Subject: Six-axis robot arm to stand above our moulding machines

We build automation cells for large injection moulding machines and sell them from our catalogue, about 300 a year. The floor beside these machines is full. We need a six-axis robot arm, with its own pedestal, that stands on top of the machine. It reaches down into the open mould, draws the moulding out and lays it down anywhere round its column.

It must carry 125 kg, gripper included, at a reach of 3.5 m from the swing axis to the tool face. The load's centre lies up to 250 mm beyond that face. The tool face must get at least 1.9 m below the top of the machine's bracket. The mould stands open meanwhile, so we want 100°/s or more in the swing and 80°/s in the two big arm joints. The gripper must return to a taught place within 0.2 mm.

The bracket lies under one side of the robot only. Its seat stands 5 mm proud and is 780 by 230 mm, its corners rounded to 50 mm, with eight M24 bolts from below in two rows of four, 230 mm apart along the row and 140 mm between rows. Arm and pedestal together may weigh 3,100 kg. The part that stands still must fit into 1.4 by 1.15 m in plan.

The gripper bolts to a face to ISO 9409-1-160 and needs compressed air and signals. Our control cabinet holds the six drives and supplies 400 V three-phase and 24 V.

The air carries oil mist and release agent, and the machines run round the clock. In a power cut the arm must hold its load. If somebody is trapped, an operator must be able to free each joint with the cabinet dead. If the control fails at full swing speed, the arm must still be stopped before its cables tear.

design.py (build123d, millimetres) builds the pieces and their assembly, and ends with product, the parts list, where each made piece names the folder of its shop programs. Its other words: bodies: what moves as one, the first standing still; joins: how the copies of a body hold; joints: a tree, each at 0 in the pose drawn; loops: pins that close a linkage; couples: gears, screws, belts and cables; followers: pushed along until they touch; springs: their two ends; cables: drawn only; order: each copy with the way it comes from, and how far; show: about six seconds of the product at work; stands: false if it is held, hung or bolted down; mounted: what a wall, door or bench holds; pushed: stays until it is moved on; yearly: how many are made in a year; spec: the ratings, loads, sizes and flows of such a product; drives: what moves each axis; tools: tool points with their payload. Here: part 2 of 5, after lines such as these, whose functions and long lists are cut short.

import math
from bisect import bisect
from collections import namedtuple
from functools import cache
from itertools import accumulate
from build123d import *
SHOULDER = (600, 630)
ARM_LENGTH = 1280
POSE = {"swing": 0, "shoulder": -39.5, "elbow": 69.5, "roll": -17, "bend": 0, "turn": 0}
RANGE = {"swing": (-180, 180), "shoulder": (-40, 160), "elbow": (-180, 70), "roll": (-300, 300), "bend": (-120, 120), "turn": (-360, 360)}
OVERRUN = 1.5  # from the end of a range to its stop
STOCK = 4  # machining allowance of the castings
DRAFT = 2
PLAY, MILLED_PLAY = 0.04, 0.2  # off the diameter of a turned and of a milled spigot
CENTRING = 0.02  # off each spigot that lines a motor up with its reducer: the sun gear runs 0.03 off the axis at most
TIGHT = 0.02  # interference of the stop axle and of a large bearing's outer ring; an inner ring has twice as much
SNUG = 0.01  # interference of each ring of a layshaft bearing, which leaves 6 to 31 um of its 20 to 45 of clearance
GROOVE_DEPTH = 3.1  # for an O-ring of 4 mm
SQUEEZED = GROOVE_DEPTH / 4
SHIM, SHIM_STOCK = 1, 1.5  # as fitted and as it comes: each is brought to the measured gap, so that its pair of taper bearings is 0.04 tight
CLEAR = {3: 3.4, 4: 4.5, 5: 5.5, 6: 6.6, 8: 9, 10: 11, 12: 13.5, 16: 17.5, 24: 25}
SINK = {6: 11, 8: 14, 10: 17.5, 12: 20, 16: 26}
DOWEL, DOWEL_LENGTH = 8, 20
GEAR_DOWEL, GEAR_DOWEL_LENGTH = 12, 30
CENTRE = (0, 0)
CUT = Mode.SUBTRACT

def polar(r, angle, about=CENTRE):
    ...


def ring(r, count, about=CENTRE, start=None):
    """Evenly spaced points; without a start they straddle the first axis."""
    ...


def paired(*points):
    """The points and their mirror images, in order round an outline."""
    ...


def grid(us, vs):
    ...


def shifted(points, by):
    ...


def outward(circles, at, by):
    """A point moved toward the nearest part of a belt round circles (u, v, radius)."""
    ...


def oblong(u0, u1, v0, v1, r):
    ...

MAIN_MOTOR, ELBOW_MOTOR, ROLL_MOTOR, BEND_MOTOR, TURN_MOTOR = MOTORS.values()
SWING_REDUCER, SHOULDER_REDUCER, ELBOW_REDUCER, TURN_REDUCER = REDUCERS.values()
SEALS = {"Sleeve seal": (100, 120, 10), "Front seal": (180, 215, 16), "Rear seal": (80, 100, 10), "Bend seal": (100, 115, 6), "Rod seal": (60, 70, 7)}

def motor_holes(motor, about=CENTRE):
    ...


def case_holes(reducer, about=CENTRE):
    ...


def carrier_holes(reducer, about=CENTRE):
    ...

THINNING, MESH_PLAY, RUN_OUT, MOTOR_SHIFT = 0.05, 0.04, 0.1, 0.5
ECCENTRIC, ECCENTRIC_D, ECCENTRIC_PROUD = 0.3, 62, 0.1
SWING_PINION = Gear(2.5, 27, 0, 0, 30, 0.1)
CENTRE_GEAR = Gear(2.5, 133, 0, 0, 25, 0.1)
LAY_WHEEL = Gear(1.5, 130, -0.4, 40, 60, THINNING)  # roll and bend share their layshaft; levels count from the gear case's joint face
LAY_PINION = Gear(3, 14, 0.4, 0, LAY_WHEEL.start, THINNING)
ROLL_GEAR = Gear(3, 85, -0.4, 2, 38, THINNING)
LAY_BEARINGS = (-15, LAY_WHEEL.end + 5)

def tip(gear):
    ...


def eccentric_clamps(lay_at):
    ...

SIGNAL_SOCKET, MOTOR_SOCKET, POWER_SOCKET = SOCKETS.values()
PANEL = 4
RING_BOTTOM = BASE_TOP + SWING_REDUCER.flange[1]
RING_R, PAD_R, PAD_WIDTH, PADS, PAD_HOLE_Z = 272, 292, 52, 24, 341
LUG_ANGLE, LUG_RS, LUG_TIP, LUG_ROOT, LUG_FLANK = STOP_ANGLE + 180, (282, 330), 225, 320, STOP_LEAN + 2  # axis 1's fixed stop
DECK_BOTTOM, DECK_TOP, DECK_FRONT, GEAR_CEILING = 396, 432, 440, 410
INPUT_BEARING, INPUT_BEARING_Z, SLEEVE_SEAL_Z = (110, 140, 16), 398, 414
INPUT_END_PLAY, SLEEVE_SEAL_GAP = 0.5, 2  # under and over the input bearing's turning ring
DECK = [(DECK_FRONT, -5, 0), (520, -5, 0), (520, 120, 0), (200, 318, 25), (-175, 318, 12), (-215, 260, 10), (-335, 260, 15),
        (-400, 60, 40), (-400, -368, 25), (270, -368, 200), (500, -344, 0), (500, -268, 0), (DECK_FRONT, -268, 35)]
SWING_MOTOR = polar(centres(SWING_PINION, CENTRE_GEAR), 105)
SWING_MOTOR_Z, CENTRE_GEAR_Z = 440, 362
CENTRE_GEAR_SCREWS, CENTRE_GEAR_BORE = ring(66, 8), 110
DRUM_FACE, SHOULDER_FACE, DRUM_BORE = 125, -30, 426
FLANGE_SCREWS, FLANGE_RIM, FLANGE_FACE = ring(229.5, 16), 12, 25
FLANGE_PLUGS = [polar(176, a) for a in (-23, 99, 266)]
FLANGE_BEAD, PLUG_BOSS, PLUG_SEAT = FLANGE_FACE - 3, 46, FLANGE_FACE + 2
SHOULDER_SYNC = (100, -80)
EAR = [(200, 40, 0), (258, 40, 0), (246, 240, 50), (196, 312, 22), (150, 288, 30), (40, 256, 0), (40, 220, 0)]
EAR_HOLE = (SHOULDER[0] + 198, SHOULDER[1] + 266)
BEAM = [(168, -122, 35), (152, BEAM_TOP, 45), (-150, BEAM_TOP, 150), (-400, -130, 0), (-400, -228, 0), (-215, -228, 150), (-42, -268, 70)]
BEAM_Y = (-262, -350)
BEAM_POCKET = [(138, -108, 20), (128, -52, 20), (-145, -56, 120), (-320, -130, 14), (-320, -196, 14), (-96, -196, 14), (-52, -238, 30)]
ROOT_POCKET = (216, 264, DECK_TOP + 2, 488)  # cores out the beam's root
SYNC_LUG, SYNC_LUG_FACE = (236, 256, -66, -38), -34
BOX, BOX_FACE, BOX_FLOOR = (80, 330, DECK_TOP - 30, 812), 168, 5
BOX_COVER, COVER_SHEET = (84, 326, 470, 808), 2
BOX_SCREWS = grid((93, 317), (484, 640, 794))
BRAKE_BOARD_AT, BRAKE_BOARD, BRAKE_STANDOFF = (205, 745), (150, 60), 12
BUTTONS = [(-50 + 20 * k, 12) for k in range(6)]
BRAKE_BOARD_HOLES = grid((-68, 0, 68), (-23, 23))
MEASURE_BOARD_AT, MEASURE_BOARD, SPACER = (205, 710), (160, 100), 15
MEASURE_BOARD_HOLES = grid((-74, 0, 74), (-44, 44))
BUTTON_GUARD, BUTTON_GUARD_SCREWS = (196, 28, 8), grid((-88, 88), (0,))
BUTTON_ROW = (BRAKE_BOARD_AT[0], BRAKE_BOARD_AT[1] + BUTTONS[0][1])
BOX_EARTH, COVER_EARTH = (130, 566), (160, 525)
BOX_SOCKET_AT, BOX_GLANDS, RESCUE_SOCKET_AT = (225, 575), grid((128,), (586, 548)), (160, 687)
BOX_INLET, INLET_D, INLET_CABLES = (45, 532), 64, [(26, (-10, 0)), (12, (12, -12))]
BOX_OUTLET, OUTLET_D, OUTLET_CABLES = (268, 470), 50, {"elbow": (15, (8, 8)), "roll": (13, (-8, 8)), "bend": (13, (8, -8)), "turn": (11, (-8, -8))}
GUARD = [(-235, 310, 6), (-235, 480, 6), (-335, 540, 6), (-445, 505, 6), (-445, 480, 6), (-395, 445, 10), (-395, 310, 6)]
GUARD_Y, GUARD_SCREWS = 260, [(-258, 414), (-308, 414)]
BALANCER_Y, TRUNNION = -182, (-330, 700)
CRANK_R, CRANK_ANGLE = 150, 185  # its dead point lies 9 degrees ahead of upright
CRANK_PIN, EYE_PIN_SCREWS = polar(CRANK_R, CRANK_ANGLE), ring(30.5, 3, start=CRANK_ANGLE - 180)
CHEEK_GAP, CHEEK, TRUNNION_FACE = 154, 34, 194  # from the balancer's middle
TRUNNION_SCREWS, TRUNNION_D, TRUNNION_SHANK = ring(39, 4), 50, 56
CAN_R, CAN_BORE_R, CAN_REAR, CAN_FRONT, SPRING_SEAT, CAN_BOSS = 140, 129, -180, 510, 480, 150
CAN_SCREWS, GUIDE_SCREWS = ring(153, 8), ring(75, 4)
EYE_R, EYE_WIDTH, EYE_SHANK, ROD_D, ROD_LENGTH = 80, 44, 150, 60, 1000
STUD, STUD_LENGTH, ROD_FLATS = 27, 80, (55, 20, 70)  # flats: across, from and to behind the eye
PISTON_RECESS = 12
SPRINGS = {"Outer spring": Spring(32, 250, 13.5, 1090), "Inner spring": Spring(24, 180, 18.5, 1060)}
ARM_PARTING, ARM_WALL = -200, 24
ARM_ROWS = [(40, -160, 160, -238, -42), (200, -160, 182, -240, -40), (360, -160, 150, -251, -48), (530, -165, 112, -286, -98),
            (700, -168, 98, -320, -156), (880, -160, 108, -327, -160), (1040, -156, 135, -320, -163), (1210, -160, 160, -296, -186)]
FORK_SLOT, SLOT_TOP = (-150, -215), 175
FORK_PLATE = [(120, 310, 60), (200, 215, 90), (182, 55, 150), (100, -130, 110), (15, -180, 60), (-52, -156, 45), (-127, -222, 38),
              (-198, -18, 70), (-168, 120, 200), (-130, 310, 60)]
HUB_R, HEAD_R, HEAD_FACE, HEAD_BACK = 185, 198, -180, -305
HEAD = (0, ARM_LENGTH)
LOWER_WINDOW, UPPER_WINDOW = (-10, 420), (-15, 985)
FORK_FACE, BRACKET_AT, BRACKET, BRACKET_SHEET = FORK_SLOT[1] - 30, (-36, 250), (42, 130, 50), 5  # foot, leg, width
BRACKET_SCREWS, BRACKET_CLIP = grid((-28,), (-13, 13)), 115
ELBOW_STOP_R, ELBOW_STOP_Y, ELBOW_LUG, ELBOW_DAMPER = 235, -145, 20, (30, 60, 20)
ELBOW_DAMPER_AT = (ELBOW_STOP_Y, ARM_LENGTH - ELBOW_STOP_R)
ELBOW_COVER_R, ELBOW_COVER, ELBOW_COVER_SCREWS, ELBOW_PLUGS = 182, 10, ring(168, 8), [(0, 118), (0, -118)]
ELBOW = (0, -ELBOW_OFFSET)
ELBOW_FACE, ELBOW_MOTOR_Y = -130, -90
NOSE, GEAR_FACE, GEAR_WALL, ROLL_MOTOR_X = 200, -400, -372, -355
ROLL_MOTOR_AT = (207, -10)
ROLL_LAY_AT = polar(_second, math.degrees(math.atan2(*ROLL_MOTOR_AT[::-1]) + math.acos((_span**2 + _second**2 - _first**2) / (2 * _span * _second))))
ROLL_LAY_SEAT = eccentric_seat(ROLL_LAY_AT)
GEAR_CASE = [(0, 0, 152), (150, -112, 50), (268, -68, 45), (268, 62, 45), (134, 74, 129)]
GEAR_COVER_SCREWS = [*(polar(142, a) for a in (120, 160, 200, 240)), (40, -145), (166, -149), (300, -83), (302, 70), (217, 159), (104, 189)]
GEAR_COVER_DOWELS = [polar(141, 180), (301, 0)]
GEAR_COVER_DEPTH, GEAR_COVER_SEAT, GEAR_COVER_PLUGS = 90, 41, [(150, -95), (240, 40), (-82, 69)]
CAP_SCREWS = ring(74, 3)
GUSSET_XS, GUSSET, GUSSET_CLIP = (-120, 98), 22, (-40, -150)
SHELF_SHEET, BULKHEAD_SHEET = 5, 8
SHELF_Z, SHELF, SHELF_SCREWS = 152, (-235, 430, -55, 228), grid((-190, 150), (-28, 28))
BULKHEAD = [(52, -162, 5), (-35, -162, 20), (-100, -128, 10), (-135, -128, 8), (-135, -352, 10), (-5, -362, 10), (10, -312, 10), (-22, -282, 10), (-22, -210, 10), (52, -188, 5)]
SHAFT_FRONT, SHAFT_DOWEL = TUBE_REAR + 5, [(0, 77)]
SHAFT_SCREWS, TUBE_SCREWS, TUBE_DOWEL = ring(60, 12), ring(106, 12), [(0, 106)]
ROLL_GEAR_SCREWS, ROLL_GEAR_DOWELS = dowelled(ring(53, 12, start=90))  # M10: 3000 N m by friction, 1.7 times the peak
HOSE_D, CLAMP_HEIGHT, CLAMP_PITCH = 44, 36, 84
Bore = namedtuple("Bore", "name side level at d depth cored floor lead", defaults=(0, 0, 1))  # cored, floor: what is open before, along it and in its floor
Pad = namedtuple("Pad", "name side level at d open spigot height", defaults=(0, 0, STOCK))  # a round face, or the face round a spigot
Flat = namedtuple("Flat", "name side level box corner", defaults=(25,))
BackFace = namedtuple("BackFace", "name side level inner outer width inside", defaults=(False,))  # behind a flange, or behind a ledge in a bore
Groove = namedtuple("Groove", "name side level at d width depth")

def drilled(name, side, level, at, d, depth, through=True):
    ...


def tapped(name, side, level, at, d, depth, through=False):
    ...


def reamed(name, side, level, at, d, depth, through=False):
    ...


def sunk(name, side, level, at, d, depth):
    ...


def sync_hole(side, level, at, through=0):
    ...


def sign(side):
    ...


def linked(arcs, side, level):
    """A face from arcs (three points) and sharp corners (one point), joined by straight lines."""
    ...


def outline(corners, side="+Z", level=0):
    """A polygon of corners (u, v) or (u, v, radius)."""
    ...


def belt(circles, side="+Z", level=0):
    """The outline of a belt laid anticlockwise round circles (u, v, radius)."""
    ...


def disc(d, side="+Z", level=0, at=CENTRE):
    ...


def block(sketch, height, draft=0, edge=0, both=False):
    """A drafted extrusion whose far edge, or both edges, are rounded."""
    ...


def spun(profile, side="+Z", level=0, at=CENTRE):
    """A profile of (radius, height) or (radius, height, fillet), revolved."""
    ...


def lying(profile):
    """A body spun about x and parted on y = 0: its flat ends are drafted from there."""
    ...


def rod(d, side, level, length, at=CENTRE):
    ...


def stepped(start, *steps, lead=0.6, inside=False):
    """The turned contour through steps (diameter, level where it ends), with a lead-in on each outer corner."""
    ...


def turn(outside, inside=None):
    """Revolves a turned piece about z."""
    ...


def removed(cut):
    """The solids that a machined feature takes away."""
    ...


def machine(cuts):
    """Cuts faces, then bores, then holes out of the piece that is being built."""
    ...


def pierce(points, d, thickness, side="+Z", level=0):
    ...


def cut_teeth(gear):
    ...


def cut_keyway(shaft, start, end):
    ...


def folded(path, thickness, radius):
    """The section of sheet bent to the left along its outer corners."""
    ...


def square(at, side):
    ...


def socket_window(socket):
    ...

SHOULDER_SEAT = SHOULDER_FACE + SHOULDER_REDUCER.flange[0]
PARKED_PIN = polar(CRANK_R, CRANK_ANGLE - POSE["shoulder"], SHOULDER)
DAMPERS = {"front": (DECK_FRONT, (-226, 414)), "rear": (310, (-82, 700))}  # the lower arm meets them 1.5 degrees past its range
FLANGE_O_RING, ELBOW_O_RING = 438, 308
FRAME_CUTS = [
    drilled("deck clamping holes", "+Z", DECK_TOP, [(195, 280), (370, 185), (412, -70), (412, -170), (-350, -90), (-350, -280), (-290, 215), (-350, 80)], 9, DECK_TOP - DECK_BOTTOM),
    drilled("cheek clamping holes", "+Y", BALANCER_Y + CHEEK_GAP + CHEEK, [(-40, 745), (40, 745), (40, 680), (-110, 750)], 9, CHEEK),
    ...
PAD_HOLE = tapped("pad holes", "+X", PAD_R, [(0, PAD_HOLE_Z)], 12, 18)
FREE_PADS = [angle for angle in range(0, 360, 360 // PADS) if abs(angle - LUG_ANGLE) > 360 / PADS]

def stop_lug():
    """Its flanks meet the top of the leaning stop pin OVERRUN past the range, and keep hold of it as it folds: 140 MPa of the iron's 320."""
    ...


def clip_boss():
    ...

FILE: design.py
@cache
def frame_shape():
    inner_cheek, outer_cheek = BALANCER_Y + CHEEK_GAP, BALANCER_Y - CHEEK_GAP
    tail = [(-395, 785, 70), (-395, 620, 80), (-340, 520, 120), (-385, DECK_TOP - 10, 0)]
    with BuildPart() as frame:
        add(block(outline(DECK, level=DECK_BOTTOM), DECK_TOP - DECK_BOTTOM, 0, 6, both=True))
        add(block(outline([(385, -75, 25), (395, -310, 40), (175, -322, 15), (290, -165, 200), (312, -70, 15)], level=DECK_BOTTOM - 5), 17, 0, 10), mode=CUT)
        # ring with the stop lug, and with pads for the cams of the user's zone switches
        add(spun([(0, RING_BOTTOM - STOCK), (RING_R, RING_BOTTOM - STOCK), (RING_R, DECK_BOTTOM - 14, 12), (PAD_R + 8, DECK_BOTTOM + 2), (0, DECK_BOTTOM + 2)]))
        pad = block(outline(oblong(RING_R - 12, PAD_R, -PAD_WIDTH / 2, PAD_WIDTH / 2, 5), level=RING_BOTTOM + 5), DECK_BOTTOM - RING_BOTTOM)
        with PolarLocations(0, PADS):
            add(pad)
        with Locations(Rot(0, 0, LUG_ANGLE)):
            add(stop_lug())
        add(block(outline(oblong(-172, 135, 399, 450, 12), "+Y", 298), 24, 0, 4))
        extrude(outline(oblong(*square(SWING_MOTOR, 200), 25), level=DECK_TOP - 5), SWING_MOTOR_Z + STOCK - DECK_TOP + 5)
        # shoulder drum, its lifting ear, and the web back to the board box
        add(spun([(0, -15), (258, -15), (262, -11), (262, 48, 10), (246, 58, 8), (244, DRUM_FACE + STOCK), (0, DRUM_FACE + STOCK)], "+Y", 0, SHOULDER))  # rear edge bevelled
        extrude(disc(496, "+Y", DRUM_FACE + STOCK, SHOULDER), 60, mode=CUT)
        add(block(outline(shifted(EAR, SHOULDER), "+Y", 2), 38, 0, 8, both=True))
        add(block(disc(52, "+Y", 30, EAR_HOLE), 32, 0, 6))
        add(block(outline(oblong(62, 116, SHOULDER[1] - 14, SHOULDER[1] + 14, 5), "+X", SHOULDER[0] + 235), 14, 0, 2))
        add(block(outline(shifted(oblong(*SYNC_LUG, 4), SHOULDER), "-Y", -5), -5 - SYNC_LUG_FACE, 0, 2))
        add(block(outline([(300, DECK_TOP - 10), (500, DECK_TOP - 10), (500, 862), (400, 802, 120), (300, 802)], "+Y", -12), 42, 0, 8, both=True))
        add(block(outline(oblong(*BOX, 16), "-Y", BOX_FACE - 4), BOX_FACE + 16, 0, 10))
        extrude(outline(oblong(BOX[0] + 2, BOX[1] - 2, 468, BOX[3] - 2, 14), "+Y", BOX_FACE - 10), 10 + STOCK)
        level, (y, z) = DAMPERS["rear"]
        add(block(belt([(y, z, 24), (10, z, 46)], "-X", level), 42, 0, 4, both=True))
        # cheeks for the balancer, the beam beside the lower arm, and its lugs
        add(block(outline([(100, DECK_TOP - 10, 0), (100, 785, 0), *tail], "+Y", inner_cheek), CHEEK, 0, 8, both=True))
        add(block(outline([(262, DECK_TOP - 10, 0), (262, 515, 30), (-240, 785, 120), *tail], "-Y", outer_cheek), CHEEK, 0, 8, both=True))
        for side in ("+Y", "-Y"):
            extrude(disc(110, side, BALANCER_Y + sign(side) * (CHEEK_GAP + 10), TRUNNION), TRUNNION_FACE + STOCK - CHEEK_GAP - 10)
        extrude([disc(60, "-Y", outer_cheek - 20, (x, 475)) for x in (-290, 200)], TRUNNION_FACE - CHEEK_GAP - 20)  # it lies on these in the mill
        add(block(outline(shifted(BEAM, SHOULDER), "-Y", BEAM_Y[0]), BEAM_Y[0] - BEAM_Y[1], 0, 10, both=True))
        add(clip_boss())
        add(block(outline([(302, 410), (302, 303, 18), (245, 308, 20), (190, 362, 14), (168, 316, 14), (102, 316, 14), (90, 410)], "-Y", -326), 30, 0, 6, both=True))
    return frame.part


@cache
def frame_rooms():
    """Gear room of axis 1, reducer room of axis 2, board box, and the cored pockets and holes."""
    seat_1, seat_2 = SWING_REDUCER.radius - STOCK, SHOULDER_REDUCER.radius - STOCK
    with BuildPart() as rooms:
        add(spun([(0, RING_BOTTOM - 30), (seat_1 + 1, RING_BOTTOM - 30), (seat_1 - 0.5, RING_BOTTOM + 28), (240, RING_BOTTOM + 37), (240, GEAR_CEILING - 8), (232, GEAR_CEILING), (96, GEAR_CEILING),
                  (84, INPUT_BEARING_Z - STOCK), (54, INPUT_BEARING_Z - STOCK), (54, DECK_TOP + 30), (0, DECK_TOP + 30)]))
        add(block(disc(88, "-Z", SWING_MOTOR_Z + 30, SWING_MOTOR), 122, 0, 6))
        extrude(outline(oblong(-80, 66, DECK_TOP + 4, 610, 40), "+Y", -45), 70)
        add(spun([(0, -40), (218, -40), (218, 30), (210, 38), (181, 38), (181, SHOULDER_SEAT - 20), (seat_2, SHOULDER_SEAT - 14), (seat_2, SHOULDER_SEAT + STOCK),
                  (DRUM_BORE / 2 - STOCK, SHOULDER_SEAT + STOCK), (DRUM_BORE / 2 - STOCK, DRUM_FACE + 30), (0, DRUM_FACE + 30)], "+Y", 0, SHOULDER))
        add(block(outline(oblong(BOX[0] + 24, BOX[1] - 24, 496, BOX[3] - 28, 16), "-Y", BOX_FACE + 30), BOX_FACE + 30 - BOX_FLOOR, 0, 8))
        add(block(outline(oblong(BOX[0] + 28, BOX[1] - 28, DECK_TOP + 2, 530, 16), "-Y", BOX_FACE - 26), 125, 0, 8, both=True))
        add([rod(INLET_D, "+X", BOX[0] - 10, 50, BOX_INLET), rod(OUTLET_D, "+Y", -45, 80, BOX_OUTLET)])
        add(block(outline(shifted(BEAM_POCKET, SHOULDER), "+Y", BEAM_Y[1] - 20), 80, 0, 10))
        add(block(outline(oblong(*ROOT_POCKET, 12), "-Y", BEAM_Y[0] + 10), 78, 0, 8))
        add(clip_boss(), mode=CUT)
        add(rod(84, "+Y", BEAM_Y[1], 100, PARKED_PIN))  # way in for the eye pin
    return rooms.part


def make_frame():
    with BuildPart() as frame:
        add(frame_shape())
        add(frame_rooms(), mode=CUT)
        machine(FRAME_CUTS)
        hole = removed(PAD_HOLE)
        with Locations(*(Rot(0, 0, angle) for angle in FREE_PADS)):
            add(hole, mode=CUT)
    return frame.part


CENTRE_GEAR_WEB = (113, 6)  # radius and number of its windows, and of the clamping holes between them
CENTRE_GEAR_WINDOWS, CENTRE_GEAR_WINDOW = ring(*CENTRE_GEAR_WEB, start=0), 56
CENTRE_GEAR_FACING = 1  # milled off each side of the rolled plate, where sleeve, screws and spacer bear
CENTRE_GEAR_HUB = CENTRE_GEAR.end - 2 * CENTRE_GEAR_FACING
CENTRE_GEAR_CUTS = [
    drilled("clamping holes", "-Z", 0, ring(*CENTRE_GEAR_WEB), 9, CENTRE_GEAR.end),
    drilled("screw holes", "-Z", 0, CENTRE_GEAR_SCREWS, CLEAR[8], CENTRE_GEAR.end),
    *(Pad("hub face", side, (CENTRE_GEAR.end + sign(side) * CENTRE_GEAR_HUB) / 2, CENTRE, 156, 100, height=CENTRE_GEAR_FACING) for side in ("+Z", "-Z")),
    Bore("bore", "-Z", CENTRE_GEAR_FACING, CENTRE, CENTRE_GEAR_BORE, CENTRE_GEAR_HUB + 0.5, 106, 110),
]


def make_centre_gear():
    with BuildPart() as gear:
        turn(stepped(0, (tip(CENTRE_GEAR), CENTRE_GEAR.end), lead=0))
        pierce([CENTRE], CENTRE_GEAR_CUTS[-1].cored, CENTRE_GEAR.end)
        pierce(CENTRE_GEAR_WINDOWS, CENTRE_GEAR_WINDOW, CENTRE_GEAR.end)
        machine(CENTRE_GEAR_CUTS)
        cut_teeth(CENTRE_GEAR)
    return gear.part


SPACER_HEIGHT = INPUT_BEARING_Z - INPUT_END_PLAY - CENTRE_GEAR_Z - CENTRE_GEAR_HUB
BEARING_SPACER = stepped(0, (118, SPACER_HEIGHT)), stepped(0, (CENTRE_GEAR_BORE + 0.2, SPACER_HEIGHT), inside=True)


def make_bearing_spacer():
    with BuildPart() as spacer:
        turn(*BEARING_SPACER)
    return spacer.part


SWING_PINION_CONTOUR = stepped(0, (tip(SWING_PINION), SWING_PINION.end)), stepped(0, (MAIN_MOTOR.shaft, SWING_PINION.end), inside=True)


def make_swing_pinion():
    with BuildPart() as pinion:
        turn(*SWING_PINION_CONTOUR)
        cut_keyway(MAIN_MOTOR.shaft, 0, SWING_PINION.end)
        cut_teeth(SWING_PINION)
    return pinion.part


MOTOR_FLANGE_CUTS = [
    Pad("end of the spigot", "-Z", -7, CENTRE, 480, 350),
    Pad("joint face", "-Z", 0, CENTRE, 490, 0, DRUM_BORE - CENTRING, 7),
    drilled("rim holes", "-Z", 0, FLANGE_SCREWS, CLEAR[8], FLANGE_BEAD),
    sunk("screw seats", "+Z", FLANGE_BEAD, FLANGE_SCREWS, 22, FLANGE_BEAD - FLANGE_RIM),
    Pad("motor face", "+Z", FLANGE_FACE, CENTRE, 294, 80, height=7),
    *(Pad("plug seat", "+Z", PLUG_SEAT, at, 64, height=2) for at in FLANGE_PLUGS),
    Bore("motor pilot", "+Z", FLANGE_FACE, CENTRE, MAIN_MOTOR.pilot, FLANGE_FACE + 1, 88, 100),
    tapped("motor screws", "+Z", FLANGE_FACE, motor_holes(MAIN_MOTOR), 12, 15),
    tapped("oil plugs", "+Z", PLUG_SEAT, FLANGE_PLUGS, 20, PLUG_SEAT, True),
]


@cache
def motor_flange_shape():
    top, face = FLANGE_FACE + STOCK, FLANGE_BEAD
    with BuildPart() as flange:
        revolve(outline([(45, 0), (197, 0, 4), (201, -7 - STOCK), (216.5, -7 - STOCK), (217.5, -STOCK), (238.8, -STOCK), (239, 0), (238, face, 3),
                         (215, face, 3), (211, face - 3, 3), (144, face - 3, 3), (140, top), (46, top)], "-Y"), Axis.Z)
        extrude([disc(PLUG_BOSS, level=face - 4, at=at) for at in FLANGE_PLUGS], top - face + 4, taper=8)
    return flange.part


def make_motor_flange():
    with BuildPart() as flange:
        add(motor_flange_shape())
        machine(MOTOR_FLANGE_CUTS)
    return flange.part


BOX_SOCKET_SCREWS = shifted([(0, -MOTOR_SOCKET.pitch / 2), (0, MOTOR_SOCKET.pitch / 2)], BOX_SOCKET_AT)
STANDOFF_HOLES = shifted(BRAKE_BOARD_HOLES, BRAKE_BOARD_AT)


def make_box_cover():
    with BuildPart() as cover:
        extrude(outline(oblong(*BOX_COVER, 12)), COVER_SHEET)
        with BuildSketch():
            with Locations(BOX_SOCKET_AT):
                RectangleRounded(*socket_window(MOTOR_SOCKET), 3, rotation=90)
        extrude(amount=COVER_SHEET, mode=CUT)
        pierce(BOX_SCREWS, CLEAR[6], COVER_SHEET)
        pierce(BOX_SOCKET_SCREWS, CLEAR[4], COVER_SHEET)
        pierce(STANDOFF_HOLES, 4.2, COVER_SHEET)
        pierce(shifted(BUTTONS, BRAKE_BOARD_AT), 13, COVER_SHEET)
        pierce(BOX_GLANDS, 24, COVER_SHEET)
        pierce([RESCUE_SOCKET_AT], 20.5, COVER_SHEET)
        pierce([COVER_EARTH], CLEAR[6], COVER_SHEET)
        pierce(shifted(BUTTON_GUARD_SCREWS, BUTTON_ROW), CLEAR[4], COVER_SHEET)
    return cover.part


BUTTON_GUARD_CUTS = [
    drilled("finger wells", "+Z", BUTTON_GUARD[2], [(u, 0) for u, _ in BUTTONS], 17.5, BUTTON_GUARD[2]),
    tapped("screws", "+Z", BUTTON_GUARD[2], BUTTON_GUARD_SCREWS, 4, BUTTON_GUARD[2], True),
]


def make_button_guard():
    """Each brake button lies 4 deep in a well that only a fingertip enters"""
    with BuildPart() as guard:
        with BuildSketch():
            RectangleRounded(*BUTTON_GUARD[:2], 6)
        extrude(amount=BUTTON_GUARD[2])
        machine(BUTTON_GUARD_CUTS)
    return guard.part


def make_guard():
    with BuildPart() as guard:
        extrude(outline(GUARD), PANEL)
        pierce(GUARD_SCREWS, CLEAR[8], PANEL)
    return guard.part


BOARD = 1.6


def bare_board(size, holes):
    with BuildPart() as board:
        with BuildSketch():
            Rectangle(*size)
            with Locations(*holes):
                Circle(1.6, mode=CUT)
        extrude(amount=BOARD)
    return board.part


def make_brake_board():
    return bare_board(BRAKE_BOARD, BRAKE_BOARD_HOLES)


def make_measurement_board():
    return bare_board(MEASURE_BOARD, MEASURE_BOARD_HOLES)


# ================================================================ balancer
def balancer_line(shoulder):
    """Length and tilt of the line from the trunnions to the crank pin."""
    pin = polar(CRANK_R, CRANK_ANGLE - shoulder, SHOULDER)
    return math.dist(TRUNNION, pin), math.degrees(math.atan2(TRUNNION[1] - pin[1], pin[0] - TRUNNION[0]))


BALANCER_SPAN, BALANCER_TILT = balancer_line(POSE["shoulder"])
ROD_END = -EYE_SHANK - ROD_LENGTH
SPRING_LENGTH = SPRING_SEAT - (BALANCER_SPAN + ROD_END + PISTON_RECESS)
CAN_FLANGE, CAN_PILOT, CAN_STOCK, GUIDE_D = 24, 266, 5, 128
BALANCER_HOUSING_CUTS = [
    Pad("rear face", "-X", CAN_REAR, CENTRE, 346, 247, height=CAN_STOCK),
    Bore("cover seat", "-X", CAN_REAR, CENTRE, CAN_PILOT, 7, 256, 256),
    tapped("cover screws", "-X", CAN_REAR, CAN_SCREWS, 10, CAN_FLANGE + 2, True),
    Pad("front face", "+X", CAN_FRONT, CENTRE, 210, 90),
    Bore("guide seat", "+X", CAN_FRONT, CENTRE, GUIDE_D, CAN_FRONT - SPRING_SEAT + 1, GUIDE_D - 10, GUIDE_D),
    tapped("guide screws", "+X", CAN_FRONT, GUIDE_SCREWS, 10, 19),
    *(cut for side in ("+Y", "-Y") for cut in (Pad("trunnion boss", side, sign(side) * CAN_BOSS, CENTRE, 110), Bore("bush seat", side, sign(side) * CAN_BOSS, CENTRE, TRUNNION_D + 5, 25, 0, TRUNNION_D + 5))),
]


@cache
def balancer_housing_shape():
    rear, front = CAN_REAR - CAN_STOCK, CAN_FRONT + STOCK
    with BuildPart() as housing:
        add(lying([(0, rear), (168, rear), (168, CAN_REAR + CAN_FLANGE - 4, 3), (CAN_R, CAN_REAR + CAN_FLANGE + 3, 5), (CAN_R, SPRING_SEAT + 13, 26),
                   (96, SPRING_SEAT + 26, 5), (90, front), (0, front)]))
        for side in ("+Y", "-Y"):
            extrude(disc(100, side, sign(side) * 120), CAN_BOSS + STOCK - 120, taper=8)
    return housing.part


@cache
def balancer_housing_room():
    return spun([(0, CAN_REAR - 84), (CAN_BORE_R, CAN_REAR - 80), (CAN_BORE_R, SPRING_SEAT, 3), (GUIDE_D / 2 - STOCK, SPRING_SEAT), (GUIDE_D / 2 - STOCK, CAN_FRONT + 70), (0, CAN_FRONT + 73)], "+X")


def make_balancer_housing():
    with BuildPart() as housing:
        add(balancer_housing_shape())
        add(balancer_housing_room(), mode=CUT)
        machine(BALANCER_HOUSING_CUTS)
    return housing.part


CAN_COVER_RIM, CAN_COVER_DEPTH = 12, 238
BALANCER_COVER_CUTS = [
    Pad("end of the spigot", "-Z", -5, CENTRE, 330, 200),
    Pad("joint face", "-Z", 0, CENTRE, 346, 0, CAN_PILOT - MILLED_PLAY, 5),
    BackFace("screw seat", "-Z", CAN_COVER_RIM, 287, 346, 10),
    drilled("rim holes", "-Z", 0, CAN_SCREWS, CLEAR[10], CAN_COVER_RIM),
    drilled("breather hole", "+Z", CAN_COVER_DEPTH, [CENTRE], 6, 10),
]


@cache
def balancer_cover_shape():
    deep = CAN_COVER_DEPTH
    return spun([(0, -5 - STOCK), (136.5, -5 - STOCK), (137.5, -STOCK, 2.5), (168, -STOCK), (167, CAN_COVER_RIM + 2, 2),
                 (CAN_R, CAN_COVER_RIM + 2, 3), (135.5, deep - 15, 16), (102, deep, 30), (0, deep)])


def balancer_cover_room():
    return spun([(0, -60), (127.5, -60), (129.5, -5 - STOCK), (127, CAN_COVER_DEPTH - 22, 6), (100, CAN_COVER_DEPTH - 10, 20), (0, CAN_COVER_DEPTH - 10)])


def make_balancer_cover():
    with BuildPart() as cover:
        add(balancer_cover_shape())
        add(balancer_cover_room(), mode=CUT)
        machine(BALANCER_COVER_CUTS)
    return cover.part


# The bushes are drawn before pressing, which closes each bore by 0.07: the rod then has 0.09 of play, and the trunnions 0.06.
GUIDE_BUSH, TRUNNION_BUSH = (ROD_D + 0.16, 70.08, 40), (TRUNNION_D + 0.1, TRUNNION_D + 5.08, 20)
GUIDE_FLANGE, GUIDE_LENGTH, FRONT_BUSH = 14, 260, -34
GUIDE_TUBE = (stepped(-GUIDE_LENGTH, (GUIDE_D - 3, -32), (GUIDE_D - MILLED_PLAY, 0), (168, GUIDE_FLANGE)),
              stepped(-GUIDE_LENGTH, (70, GUIDE_BUSH[2] - GUIDE_LENGTH), (65, FRONT_BUSH), (70, GUIDE_FLANGE), inside=True))
GUIDE_TUBE_CUTS = [drilled("flange holes", "+Z", GUIDE_FLANGE, GUIDE_SCREWS, CLEAR[10], GUIDE_FLANGE)]
PISTON_BACK = -16
PISTON = stepped(PISTON_BACK, (248, PISTON_RECESS), (128, 30), lead=1), stepped(PISTON_BACK, (26, 0), (ROD_D + 0.1, 30), inside=True)
TRUNNION_FLANGE = 12
TRUNNION_JOURNAL = (TRUNNION_D - 0.03, CAN_BOSS - TRUNNION_BUSH[2] - TRUNNION_FACE, CAN_BOSS + 0.3 - TRUNNION_FACE)  # 33 MPa at most on a bush that bears 70
TRUNNION_PIN = stepped(TRUNNION_JOURNAL[1], TRUNNION_JOURNAL[::2], (TRUNNION_SHANK - PLAY, 0), (98, TRUNNION_FLANGE)), None
GREASE_LEVEL = CAN_BOSS - TRUNNION_BUSH[2] / 2 - TRUNNION_FACE
TRUNNION_PIN_CUTS = [
    drilled("flange holes", "+Z", TRUNNION_FLANGE, TRUNNION_SCREWS, CLEAR[10], TRUNNION_FLANGE),
    tapped("grease nipple", "+Z", TRUNNION_FLANGE, [CENTRE], 8, 10),
    drilled("grease way", "+Z", TRUNNION_FLANGE, [CENTRE], 6, TRUNNION_FLANGE - GREASE_LEVEL + 3, False),
    drilled("grease outlet", "+X", TRUNNION_D / 2, [(0, GREASE_LEVEL)], 4, TRUNNION_D / 2 - 1),
]
EYE_PIN_FLANGE = 6
EYE_SHIM = (45.2, 55, 0.5)  # backs the bearing's inner ring on the fork's cheek, so that the pin is not pressed in through the rollers
EYE_PIN = stepped(-122, (45 + TIGHT, 0), (78, EYE_PIN_FLANGE)), None
EYE_PIN_CUTS = [drilled("flange holes", "+Z", EYE_PIN_FLANGE, EYE_PIN_SCREWS, CLEAR[6], EYE_PIN_FLANGE), tapped("puller thread", "+Z", EYE_PIN_FLANGE, [CENTRE], 12, 18)]
ROD_CUTS = [
    tapped("piston bolt", "-Z", 0, [CENTRE], 24, 50),
    tapped("eye stud", "+Z", ROD_LENGTH, [CENTRE], STUD, 46),
    *(Flat("spanner flat", side, sign(side) * ROD_FLATS[0] / 2, (-90, 90, ROD_LENGTH - ROD_FLATS[2], ROD_LENGTH - ROD_FLATS[1] + 1)) for side in ("+X", "-X")),
]
EYE_OUTLINE = [[(-EYE_SHANK, -36)], [(-112, -36), (-84, -40), polar(EYE_R, -137)], [polar(EYE_R, -137), (EYE_R, 0), polar(EYE_R, 137)],
               [polar(EYE_R, 137), (-84, 40), (-112, 36)], [(-EYE_SHANK, 36)]]
NIPPLE_WELL, NIPPLE_SEAT = 20, EYE_R - 11  # a grease nipple lies sunk in the hole of the eye's crown
EYE_CUTS = [
    Bore("bearing seat", "+Z", EYE_WIDTH / 2, CENTRE, 100 - TIGHT, EYE_WIDTH / 2 + 18),
    Bore("shoulder", "+Z", -18, CENTRE, 90, EYE_WIDTH / 2 - 17, lead=0),
    tapped("stud", "-X", -EYE_SHANK, [CENTRE], STUD, 46),
    sunk("nipple well", "+X", EYE_R, [CENTRE], NIPPLE_WELL, EYE_R - NIPPLE_SEAT),
    tapped("grease nipple", "+X", NIPPLE_SEAT, [CENTRE], 8, 8),
    drilled("grease way", "+X", NIPPLE_SEAT, [CENTRE], 4, NIPPLE_SEAT - 49),
]


def make_guide_tube():
    with BuildPart() as tube:
        turn(*GUIDE_TUBE)
        machine(GUIDE_TUBE_CUTS)
    return tube.part


def make_piston():
    with BuildPart() as piston:
        turn(*PISTON)
    return piston.part


def make_piston_rod():
    with BuildPart() as bar:
        extrude(disc(ROD_D), ROD_LENGTH)
        machine(ROD_CUTS)
    return bar.part


def make_rod_eye():
    with BuildPart() as eye:
        extrude(linked(EYE_OUTLINE, "+Z", 0), EYE_WIDTH / 2, both=True)
        machine(EYE_CUTS)
    return eye.part


def make_trunnion_pin():
    with BuildPart() as pin:
        turn(*TRUNNION_PIN)
        machine(TRUNNION_PIN_CUTS)
    return pin.part


def make_eye_pin():
    with BuildPart() as pin:
        turn(*EYE_PIN)
        machine(EYE_PIN_CUTS)
    return pin.part


def make_ring(bore, outside, width, start=0):
    with BuildPart() as part:
        with BuildSketch(Plane.XY.offset(start)):
            Circle(outside / 2)
            Circle(bore / 2, mode=CUT)
        extrude(amount=width)
    return part.part


def make_outer_spring():
    wire, outer, *_ = SPRINGS["Outer spring"]
    return make_ring(outer - 2 * wire, outer, SPRING_LENGTH)


def make_inner_spring():
    wire, outer, *_ = SPRINGS["Inner spring"]
    return make_ring(outer - 2 * wire, outer, SPRING_LENGTH)

# ================================================================ lower arm
def arm_section(z, x0, x1, y0, y1, fullness=4.5):
    """A rounded box section of the lower arm, widest at the parting and drafted away from it."""
    x, half, edges = (x0 + x1) / 2, (x1 - x0) / 2, []
    for high in (y1 - ARM_PARTING, y0 - ARM_PARTING):
        lean = math.tan(math.radians(DRAFT + 1)) * abs(high)
        turns = [k * math.pi / 400 for k in range(401)]
        rise = [math.sin(t) ** (2 / fullness) if 0 < k < 400 else 0 for k, t in enumerate(turns)]
        fine = [Vector(x + (half - lean * r) * math.copysign(abs(math.cos(t)) ** (2 / fullness), math.cos(t)), ARM_PARTING + high * r, z) for t, r in zip(turns, rise)]
        run = [0, *accumulate((b - a).length for a, b in zip(fine, fine[1:]))]
        spots = [(bisect(run, s := run[-1] * k / 12) - 1, s) for k in range(1, 12)]
        points = [fine[0], *(fine[i] + (fine[i + 1] - fine[i]) * ((s - run[i]) / (run[i + 1] - run[i])) for i, s in spots), fine[-1]]
        ways = [Vector(-lean, way * high, 0).normalized() * (run[-1] / 12) for way in (1, -1)]
        edges.append(Edge.make_spline(points, ways, parameters=list(range(13)), scale=False))
    return Face(Wire(edges))


PIN_SEAT, ARM_BOSSES = -242, -332
ARM_CLAMPING_HOLES = grid((-90, 110), (230,)) + grid((-70, 50), (300,)) + grid((-95, 35), (760, 900))
LOWER_ARM_CUTS = [
    drilled("clamping holes", "-Y", ARM_BOSSES, ARM_CLAMPING_HOLES, 9, 120),
    drilled("clamping holes", "+Y", -36, ARM_CLAMPING_HOLES[:4], 9, 60),
    drilled("clamping holes", "+Y", -110, ARM_CLAMPING_HOLES[4:], 9, 100),
    Pad("hub face", "+Y", SHOULDER_FACE + 6, CENTRE, 324, 250),
    Bore("carrier seat", "+Y", SHOULDER_FACE + 6, CENTRE, 2 * SHOULDER_REDUCER.carrier_r, 6, 262, 130),
    tapped("carrier bolts", "+Y", SHOULDER_FACE, carrier_holes(SHOULDER_REDUCER), 16, 31),
    Pad("head face", "+Y", HEAD_FACE, HEAD, 2 * HEAD_R + 2, 270),
    Bore("elbow reducer seat", "+Y", HEAD_FACE, HEAD, 2 * ELBOW_REDUCER.radius, 42, 310, 320),
    tapped("elbow case screws", "+Y", HEAD_FACE, case_holes(ELBOW_REDUCER, HEAD), 12, 24),
    Pad("cover face", "-Y", HEAD_BACK, HEAD, 2 * HEAD_R - 10, 255),
    Groove("O-ring groove", "-Y", HEAD_BACK, HEAD, ELBOW_O_RING - 1, 5, GROOVE_DEPTH),
    tapped("cover screws", "-Y", HEAD_BACK, shifted(ELBOW_COVER_SCREWS, HEAD), 8, 18),
    Pad("seat of the pin's head", "-Y", PIN_SEAT, CRANK_PIN, 92),
    Bore("pin seats", "-Y", PIN_SEAT, CRANK_PIN, 45, 124),
    tapped("pin screws", "-Y", PIN_SEAT, shifted(EYE_PIN_SCREWS, CRANK_PIN), 6, 12),
    tapped("damper screws", "+X", ELBOW_LUG + 1, [ELBOW_DAMPER_AT], 8, 2 * ELBOW_LUG + 2, True),
    tapped("bracket screws", "-Y", FORK_FACE, shifted(BRACKET_SCREWS, BRACKET_AT), 8, 14),
    sync_hole("-Y", FORK_FACE, SHOULDER_SYNC),
    sync_hole("+Z", ARM_LENGTH + HEAD_R, (0, ARM_PARTING - 20)),
]


@cache
def lower_arm_shape():
    face = SHOULDER_FACE + 6 + STOCK
    with BuildPart() as arm:
        loft([arm_section(*row) for row in ARM_ROWS])
        add(spun([(0, FORK_SLOT[0] - 12), (HUB_R + 3, FORK_SLOT[0] - 12), (HUB_R - 2, face - 12, 12), (160, face - 8), (157, face), (135, face), (133, face - 6), (70, face - 6), (66, face - 13), (0, face - 13)], "+Y"))
        add(block(outline(FORK_PLATE, "-Y", FORK_SLOT[1] + 8), 38, DRAFT, 7))
        add([spun([(0, 0), (18, 0), (24, -24), (0, -24)], "-Y", ARM_BOSSES, at) for at in ARM_CLAMPING_HOLES if at[1] > 700])  # it lies on these in the mill
        add(rod(2 * HEAD_R - 3, "+Y", HEAD_FACE + STOCK - 1, 60, HEAD), mode=CUT)
        add(spun([(0, 0), (HEAD_R - 8, 0), (HEAD_R + 40, 30), (0, 30)], "-Y", HEAD_BACK + 2, HEAD), mode=CUT)
        add(spun([(0, HEAD_BACK - STOCK), (HEAD_R - 10, HEAD_BACK - STOCK), (HEAD_R - 3, HEAD_BACK + 12, 10), (HEAD_R, ARM_PARTING), (HEAD_R - 1, HEAD_FACE + STOCK), (0, HEAD_FACE + STOCK)], "+Y", 0, HEAD))
        add(spun([(HEAD_R - 4, 0), (HEAD_R + 4, 0), (HEAD_R + 24, 30), (HEAD_R - 7, 30)], "+Y", HEAD_FACE - 2, HEAD), mode=CUT)
        (y, z), (width, length, _) = ELBOW_DAMPER_AT, ELBOW_DAMPER
        add(block(outline(oblong(-ELBOW_LUG - 0.3, ELBOW_LUG + 0.3, z - length / 2 - 2, z + length / 2 + 2, 4), "+Y", y - width), 1.5 * width, 1.1))
    return arm.part


def fork_slot(grow=0):
    return block(outline([(FORK_SLOT[0] + grow, -260), (FORK_SLOT[0] + grow, SLOT_TOP + grow, 28 + grow), (FORK_SLOT[1] - 3 * grow, SLOT_TOP + grow, 28), (FORK_SLOT[1] - 3 * grow, -260)], "+X", -260), 520)


def arm_windows():
    """The harness goes in and out on the right; the window on the left is a hand hole. Their cores carry the main core."""
    slots = [block(belt([(u, v - 20, 42), (u, v + 20, 42)], "-Y", level), 130, 3) for (u, v), level in ((LOWER_WINDOW, -205), (UPPER_WINDOW, -255))]
    return [*slots, block(disc(84, "+Y", -215, (UPPER_WINDOW[0], UPPER_WINDOW[1] - 25)), 130, 3)]


@cache
def lower_arm_room():
    w = ARM_WALL
    with BuildPart() as room:
        loft([outline(oblong(x0 + w + 4, x1 - w - 4, y0 + w, y1 - w - 2, 48), level=z) for z, x0, x1, y0, y1 in ARM_ROWS[:-1]])
        extrude(outline(oblong(-124, 103, -282, -202, 35), level=1000), 200)
        add(rod(2 * HEAD_R - 6, "-Y", 0, 400, HEAD), mode=CUT)
        add(spun([(0, -131), (HUB_R - w, -131, 12), (HUB_R - w, -74, 12), (0, -74)], "+Y"))
        add(rod(2 * SHOULDER_REDUCER.carrier_r, "+Y", -73, 40), mode=CUT)
        add(block(disc(84, "+Y", -140, CRANK_PIN), 32, 0, 8), mode=CUT)
        add(fork_slot(18), mode=CUT)
        add(rod(150, "+Y", -160, 50))
        add([fork_slot(), *arm_windows()])
    return room.part


@cache
def arm_head_room():
    bore = ELBOW_REDUCER.radius - STOCK
    return spun([(0, HEAD_BACK - 45), (141, HEAD_BACK - 45), (144, HEAD_BACK + 26), (170, HEAD_BACK + 34, 8), (170, HEAD_FACE - 44, 6), (bore, HEAD_FACE - 34), (bore, HEAD_FACE + STOCK),
                 (bore - 2, HEAD_FACE + 45), (0, HEAD_FACE + 45)], "+Y", 0, HEAD)


def make_lower_arm():
    with BuildPart() as arm:
        add(lower_arm_shape())
        add([lower_arm_room(), arm_head_room()], mode=CUT)
        machine(LOWER_ARM_CUTS)
    return arm.part


ELBOW_COVER_CUTS = [drilled("rim holes", "+Z", ELBOW_COVER, ELBOW_COVER_SCREWS, CLEAR[8], ELBOW_COVER), tapped("oil plugs", "+Z", ELBOW_COVER, ELBOW_PLUGS, 20, ELBOW_COVER, True)]


def make_elbow_cover():
    with BuildPart() as cover:
        extrude(disc(2 * ELBOW_COVER_R), ELBOW_COVER)
        machine(ELBOW_COVER_CUTS)
    return cover.part


BRACKET_PATH = [(-BRACKET[0], 0), CENTRE, (0, BRACKET[1])]
BRACKET_CUTS = [drilled("clip hole", "+X", 0, [(0, BRACKET_CLIP)], CLEAR[8], BRACKET_SHEET)]


def make_harness_bracket():
    with BuildPart() as bracket:
        extrude(outline(folded(BRACKET_PATH, BRACKET_SHEET, BRACKET_SHEET), "-Y"), BRACKET[2] / 2, both=True)
        pierce(BRACKET_SCREWS, CLEAR[8], BRACKET_SHEET)
        machine(BRACKET_CUTS)
    return bracket.part


# ================================================================ arm housing
FRONT_BEARING_X, REAR_BEARING_X, FRONT_SEAL_X = 140, -370 + SHIM, 184
BULKHEAD_SCREWS = [(-20, -176), (30, -176)]
REST_BOSSES = [(-276, -88), (112, -5)]  # it lies on these in the mill
ARM_HOUSING_CUTS = [
    drilled("clamping holes", "-Y", -126, [(-255, -125), (-168, -205), (-170, -160), (-180, -125), (163, -142)], 9, 30),
    Flat("gear case face", "-X", GEAR_FACE, (-170, 335, -200, 220), 50),
    Bore("rear bearing seat", "-X", GEAR_FACE, CENTRE, 180 - TIGHT, REAR_BEARING_X - GEAR_FACE, 164, 164),
    Bore("layshaft seat", "-X", GEAR_FACE, ROLL_LAY_SEAT, ECCENTRIC_D, 15),
    Bore("layshaft relief", "-X", GEAR_FACE + 15, ROLL_LAY_SEAT, 42, 1.5, lead=0),
    tapped("clamp screws", "-X", GEAR_FACE, eccentric_clamps(ROLL_LAY_AT), 5, 10),
    Bore("roll motor pilot", "-X", GEAR_FACE, ROLL_MOTOR_AT, ROLL_MOTOR.pilot + 2 * MOTOR_SHIFT, ROLL_MOTOR_X - GEAR_FACE + STOCK + 1, 70, ROLL_MOTOR.pilot),
    tapped("cover screws", "-X", GEAR_FACE, GEAR_COVER_SCREWS, 6, GEAR_WALL - GEAR_FACE, True),
    reamed("cover dowels", "-X", GEAR_FACE, GEAR_COVER_DOWELS, DOWEL, 11),
    Pad("nose", "+X", NOSE, CENTRE, 280, 150),
    Bore("front seal seat", "+X", NOSE, CENTRE, SEALS["Front seal"][1], NOSE - FRONT_SEAL_X, 200, 200),
    Bore("front bearing seat", "+X", FRONT_SEAL_X, CENTRE, 210 - TIGHT, FRONT_SEAL_X - FRONT_BEARING_X, 200, 188, 0.5),
    Flat("roll motor face", "+X", ROLL_MOTOR_X, square(ROLL_MOTOR_AT, 158)),
    tapped("roll motor screws", "+X", ROLL_MOTOR_X, motor_holes(ROLL_MOTOR, ROLL_MOTOR_AT), 10, 18),
    Pad("elbow face", "-Y", ELBOW_FACE - 6, ELBOW, 310, 180),
    Bore("carrier seat", "-Y", ELBOW_FACE - 6, ELBOW, 2 * ELBOW_REDUCER.carrier_r, 6, 238, 88),
    tapped("carrier bolts", "-Y", ELBOW_FACE, carrier_holes(ELBOW_REDUCER, ELBOW), 16, 25),
    Flat("elbow motor face", "+Y", ELBOW_MOTOR_Y, square(ELBOW, 182)),
    Bore("elbow motor pilot", "-Y", ELBOW_FACE, ELBOW, ELBOW_MOTOR.pilot, ELBOW_MOTOR_Y - ELBOW_FACE + STOCK + 1, 90, ELBOW_MOTOR.pilot),
    tapped("elbow motor screws", "+Y", ELBOW_MOTOR_Y, motor_holes(ELBOW_MOTOR, ELBOW), 10, 18),
    tapped("shelf screws", "+Z", SHELF_Z, SHELF_SCREWS, 10, 19),
    tapped("bulkhead screws", "-X", GEAR_FACE, BULKHEAD_SCREWS, 8, GEAR_WALL - GEAR_FACE, True),
    tapped("clip screw", "+X", GUSSET_XS[1] + GUSSET, [GUSSET_CLIP], 8, 13),
    sync_hole("+Z", 30, (0, -111)),
    sync_hole("-Y", -126, (160, 0)),
]


@cache
def arm_housing_shape():
    rear = GEAR_FACE - STOCK
    with BuildPart() as housing:
        add(block(belt(GEAR_CASE, "+X", rear), GEAR_WALL - rear, 0, 4))
        add(block(outline(oblong(-42, 52, -190, -130, 16), "+X", rear), GEAR_WALL - rear - 2, 0, 4))
        extrude(outline(oblong(*square(ROLL_MOTOR_AT, 152), 24), "+X", GEAR_WALL - 5), ROLL_MOTOR_X + STOCK - GEAR_WALL + 5)
        add(spun([(0, GEAR_WALL - 5), (124, GEAR_WALL - 5), (104, GEAR_WALL + 50, 60), (104, 88, 30), (126, 118, 20), (126, NOSE - 14, 6), (120, NOSE - 8), (120, NOSE + STOCK), (0, NOSE + STOCK)], "+X"))
        # wall down to the elbow, its boss and two gussets
        add(block(belt([(*ELBOW, 156), (130, -120, 52), (110, -10, 40), (-260, -10, 40), (-255, -95, 52)], "-Y", -96), 30, 0, 8, both=True))
        extrude(outline(oblong(-280, 135, -70, 22, 20), "-Y", -70), 30)
        face = -ELBOW_FACE + 6 + STOCK
        add(spun([(0, 110), (146, 110), (144, face), (121, face), (120, face - 6), (0, face - 6)], "-Y", 0, ELBOW))
        extrude(outline(oblong(*square(ELBOW, 176), 24), "+Y", -100), ELBOW_MOTOR_Y + STOCK + 100)
        extrude(disc(244, "+Y", -100, ELBOW), 8)  # keeps the carrier's bolt holes blind
        add([block(disc(44, "-Y", -120, at), GEAR_CASE[0][2] - 120, 8) for at in REST_BOSSES])
        # the stops that the elbow's dampers meet, and the horn that carries the front one
        add(block(belt([(80, -262, 55), (248, -222, 28)], "-Y", -97), 28, 0, 6, both=True))
        for end, way in zip(RANGE["elbow"], (-1, 1)):
            line, near, half = end + way * OVERRUN - 90, way * (ELBOW_LUG + ELBOW_DAMPER[2]), ELBOW_DAMPER[1] / 2
            corners = [(*polar(across, line + 90, polar(r, line, ELBOW)), corner) for r, across, corner in oblong(ELBOW_STOP_R - half, ELBOW_STOP_R + half, near, near + way * 34, 4)]
            add(block(outline(corners, "+Y", -GEAR_CASE[0][2]), 50 if way > 0 else 80))
        for x in GUSSET_XS:
            add(block(outline([(-105, -290), (-80, -290, 15), (70, -60), (-105, -40)], "+X", x), GUSSET, 0, 6, both=True))
        for x in sorted({x for x, _ in SHELF_SCREWS}):
            add(block(belt([(x, -28, 21), (x, 28, 21)], level=85), SHELF_Z - 85, 3, 3))
    return housing.part


@cache
def arm_housing_rooms():
    with BuildPart() as rooms:
        add(spun([(0, GEAR_FACE - 40), (83, GEAR_FACE - 40), (83, 95, 20), (95, 120, 10), (95, FRONT_BEARING_X + STOCK), (101, FRONT_BEARING_X + STOCK), (101, NOSE + 40), (0, NOSE + 40)], "+X"))
        add(rod(ROLL_MOTOR.pilot - 2 * STOCK, "+X", GEAR_FACE - 30, 100, ROLL_MOTOR_AT))
        add(rod(ELBOW_MOTOR.pilot - 2 * STOCK, "+Y", ELBOW_FACE - 30, 100, ELBOW))
    return rooms.part


def make_arm_housing():
    with BuildPart() as housing:
        add(arm_housing_shape())
        add(arm_housing_rooms(), mode=CUT)
        machine(ARM_HOUSING_CUTS)
    return housing.part


GEAR_COVER_BACK = GEAR_FACE - GEAR_COVER_DEPTH
GEAR_COVER_CUTS = [
    Flat("joint face", "+X", GEAR_FACE, (-170, 335, -180, 220), 50),
    Pad("layshaft boss", "+X", GEAR_FACE - LAY_BEARINGS[1], ROLL_LAY_SEAT, 98),
    Bore("layshaft seat", "+X", GEAR_FACE - LAY_BEARINGS[1], ROLL_LAY_SEAT, ECCENTRIC_D, 15),
    Bore("layshaft relief", "+X", GEAR_FACE - LAY_BEARINGS[1] - 15, ROLL_LAY_SEAT, 42, 1.5, lead=0),
    tapped("clamp screws", "+X", GEAR_FACE - LAY_BEARINGS[1], eccentric_clamps(ROLL_LAY_AT), 5, 10),
    drilled("screw holes", "+X", GEAR_FACE, GEAR_COVER_SCREWS, CLEAR[6], GEAR_COVER_SEAT + 3),
    reamed("dowel holes", "+X", GEAR_FACE, GEAR_COVER_DOWELS, DOWEL + 0.02, 11),
    sunk("screw seats", "-X", GEAR_FACE - GEAR_COVER_SEAT - 3, GEAR_COVER_SCREWS, SINK[8], 3),
    Flat("back", "-X", GEAR_COVER_BACK, (-150, 320, -160, 200), 50),
    Bore("seal seat", "-X", GEAR_COVER_BACK, CENTRE, 100, 10, 84, 84),
    tapped("cap screws", "-X", GEAR_COVER_BACK, CAP_SCREWS, 6, 12),
    tapped("oil plugs", "-X", GEAR_COVER_BACK, GEAR_COVER_PLUGS, 20, 12, True),
]


@cache
def gear_cover_room():
    start, inner = GEAR_FACE + STOCK, [(u, v, r - 18) for u, v, r in GEAR_CASE]
    with BuildPart() as room:
        add(block(belt(inner, "-X", start), GEAR_COVER_DEPTH + STOCK - 12, DRAFT, 8))
        for at, d, level in ((ROLL_LAY_SEAT, 92, LAY_BEARINGS[1] - STOCK), (CENTRE, 170, GEAR_COVER_DEPTH - 20), *((at, 40, GEAR_COVER_SEAT) for at in GEAR_COVER_SCREWS)):
            extrude(disc(d, "+X", GEAR_COVER_BACK, at), GEAR_COVER_DEPTH - level, taper=3, mode=CUT)
        extrude(belt(inner, "+X", start), 45, taper=DRAFT)
        extrude(disc(88, "-X", GEAR_COVER_BACK + 24), 50, taper=DRAFT)
    return room.part


@cache
def gear_cover_shape():
    with BuildPart() as cover:
        add(block(belt(GEAR_CASE, "-X", GEAR_FACE + STOCK), GEAR_COVER_DEPTH + 2 * STOCK, DRAFT, 20))
        for at in GEAR_COVER_SCREWS:
            loft([belt([(*at, r), (*outward(GEAR_CASE, at, 25), r + 8)], "-X", GEAR_FACE - GEAR_COVER_SEAT - rise) for r, rise in ((8.5, 3), (11, 53))], mode=CUT)
    return cover.part


def make_gear_cover():
    with BuildPart() as cover:
        add(gear_cover_shape())
        add(gear_cover_room(), mode=CUT)
        machine(GEAR_COVER_CUTS)
    return cover.part


CAP_FOOT, CAP_FILLET, CAP_WASHER = 4, 1.5, (6.4, 12, 1.6)


def cap_notch():
    return block(outline([(-24, 0), (24, 0), (21, 56, 16), (-21, 56, 16)], "+Y", 30), 90)


def cap_room():
    return block(disc(124), 77, 3, 19)


def make_cable_cap():
    """Turns the wrist's cables into the forearm"""
    with BuildPart() as cap:
        add(block(disc(130), 80, 3, 22))
        extrude(disc(168), CAP_FOOT, taper=DRAFT)
        fillet(cap.faces().filter_by(Axis.Z).sort_by(Axis.Z)[1].inner_wires().edges(), CAP_FILLET)
        add(cap_room(), mode=CUT)
        add(cap_notch(), mode=CUT)
        pierce(CAP_SCREWS, CLEAR[6], CAP_FOOT)
    return cap.part


LAY_SEAT, LAY_WHEEL_BORE, KEY_FLOOR = 25 + SNUG, 24.97, 8.5  # the wheel is shrunk on, and holds its peak torque without the key
LAYSHAFT = stepped(LAY_BEARINGS[0], (LAY_SEAT, 0), (32, 1.5), (tip(LAY_PINION), LAY_PINION.end), (LAY_SEAT, LAY_BEARINGS[1] + 15), lead=0.5), None
LAY_WHEEL_COLLAR = 31  # backs the bearing's inner ring; the keyway runs out through it as an open slot
LAY_WHEEL_CONTOUR = stepped(LAY_WHEEL.start, (tip(LAY_WHEEL), LAY_WHEEL.end), (LAY_WHEEL_COLLAR, LAY_BEARINGS[1]), lead=0), stepped(LAY_WHEEL.start, (LAY_WHEEL_BORE, LAY_BEARINGS[1]), lead=0.4, inside=True)
ROLL_JOURNAL = 130 + 2 * TIGHT
ROLL_GEAR_RECESS, ROLL_GEAR_BORES = 7, (ROLL_JOURNAL + CENTRING, 80)
ROLL_GEAR_CONTOUR = stepped(ROLL_GEAR.start, (tip(ROLL_GEAR), ROLL_GEAR.end), lead=0), stepped(ROLL_GEAR.start, *zip(ROLL_GEAR_BORES, (ROLL_GEAR_RECESS, ROLL_GEAR.end)), inside=True)
GEAR_SINK = 16
ROLL_GEAR_CUTS = [
    drilled("screw holes", "+Z", ROLL_GEAR.end, ROLL_GEAR_SCREWS, CLEAR[10], ROLL_GEAR.end - ROLL_GEAR_RECESS),
    sunk("screw seats", "+Z", ROLL_GEAR.end, ROLL_GEAR_SCREWS, SINK[10], GEAR_SINK),
    reamed("dowel holes", "+Z", ROLL_GEAR.end, ROLL_GEAR_DOWELS, GEAR_DOWEL + 0.02, ROLL_GEAR.end - ROLL_GEAR_RECESS, True),
]
CABLE_TUBE = stepped(ROLL_GEAR_RECESS, (80.1, ROLL_GEAR.end), (79.9, GEAR_COVER_DEPTH + 6)), stepped(ROLL_GEAR_RECESS, (68, GEAR_COVER_DEPTH + 6), lead=1.5, inside=True)
ECCENTRIC_LENGTH = 15 + ECCENTRIC_PROUD
ECCENTRIC_RING = stepped(0, (ECCENTRIC_D - CENTRING, ECCENTRIC_LENGTH), lead=0.5), stepped(0, (50, ECCENTRIC_LENGTH), lead=0)
ECCENTRIC_RING_CUTS = [
    Bore("bearing seat", "+Z", ECCENTRIC_LENGTH, (ECCENTRIC, 0), 52 - SNUG, ECCENTRIC_LENGTH + 0.5, 50, 52, 0.5),
    drilled("pin holes, both on the thick side", "+Z", ECCENTRIC_LENGTH, paired(polar(28.4, 135)), 2, 4, False),
]


def make_eccentric_ring():
    """Slides into its seat, and turns there by a pin spanner until it is clamped; both rings of a layshaft are set to one angle"""
    with BuildPart() as part:
        turn(*ECCENTRIC_RING)
        machine(ECCENTRIC_RING_CUTS)
    return part.part


def make_layshaft():
    with BuildPart() as shaft:
        turn(*LAYSHAFT)
        cut_teeth(LAY_PINION)
        add(make_key(), mode=CUT)
    return shaft.part


def make_lay_wheel():
    with BuildPart() as wheel:
        turn(*LAY_WHEEL_CONTOUR)
        cut_keyway(25, LAY_WHEEL.start, LAY_BEARINGS[1])
        cut_teeth(LAY_WHEEL)
    return wheel.part


def make_roll_gear():
    with BuildPart() as gear:
        turn(*ROLL_GEAR_CONTOUR)
        machine(ROLL_GEAR_CUTS)
        cut_teeth(ROLL_GEAR)
    return gear.part


def make_cable_tube():
    with BuildPart() as tube:
        turn(*CABLE_TUBE)
    return tube.part


SHELF_LIP, SHELF_CLAMP = 34, (400, 166)
SHELF_PATH = [(SHELF[2], SHELF_LIP), (SHELF[2], 0), (SHELF[3], 0), (SHELF[3], SHELF_LIP)]
SHELF_CLAMP_SCREWS = shifted([(0, -CLAMP_PITCH / 2), (0, CLAMP_PITCH / 2)], SHELF_CLAMP)


def make_shelf():
    with BuildPart() as shelf:
        extrude(outline(folded(SHELF_PATH, SHELF_SHEET, SHELF_SHEET), "+X", SHELF[0]), SHELF[1] - SHELF[0])
        pierce(SHELF_SCREWS, CLEAR[10], SHELF_SHEET)
        pierce(SHELF_CLAMP_SCREWS, CLEAR[8], SHELF_SHEET)
    return shelf.part


BULKHEAD_GROMMETS = [(-95, -245), (-100, -310)]


def make_bulkhead():
    with BuildPart() as plate:
        extrude(outline(BULKHEAD), BULKHEAD_SHEET)
        pierce(BULKHEAD_SCREWS, CLEAR[8], BULKHEAD_SHEET)
        pierce(BULKHEAD_GROMMETS, 24, BULKHEAD_SHEET)
        pierce([(-112, -195), (-47, -305)], 20, BULKHEAD_SHEET)
    return plate.part


# ================================================================ forearm
SHAFT_REAR, SHAFT_SHOULDER, FRONT_JOURNAL, SEAL_TRACK = GEAR_FACE - ROLL_GEAR_RECESS, FRONT_BEARING_X + 38, 150 + 2 * TIGHT, 179.9
TUBE_LEDGE, GEAR_O_RING = SHAFT_FRONT + 26, 87
ROLL_SHAFT_CUTS = [
    Pad("rear end", "-X", SHAFT_REAR, CENTRE, 180, 50),
    Pad("rear bearing seat", "-X", SHAFT_REAR + 48, CENTRE, 172, 0, ROLL_JOURNAL, 48),
    Groove("O-ring groove", "-X", SHAFT_REAR, CENTRE, GEAR_O_RING, 2.6, 2 * SQUEEZED),
    tapped("gear screws", "-X", SHAFT_REAR, ROLL_GEAR_SCREWS, 10, 23),
    reamed("gear dowels", "-X", SHAFT_REAR, ROLL_GEAR_DOWELS, GEAR_DOWEL, GEAR_DOWEL_LENGTH / 2 + 1),
    Pad("front end", "+X", SHAFT_FRONT, CENTRE, 200, 50),
    Pad("seal track", "+X", SHAFT_SHOULDER - 1, CENTRE, 226, 0, SEAL_TRACK, SHAFT_FRONT - SHAFT_SHOULDER + 1),
    BackFace("bearing shoulder", "+X", SHAFT_SHOULDER, FRONT_JOURNAL, 192, 10),
    BackFace("front bearing seat", "+X", SHAFT_SHOULDER - 10, FRONT_JOURNAL, 162, 40),
    tapped("tube screws", "+X", SHAFT_FRONT, SHAFT_SCREWS, 12, 23),
    reamed("dowel", "+X", SHAFT_FRONT, SHAFT_DOWEL, DOWEL, 11),
]
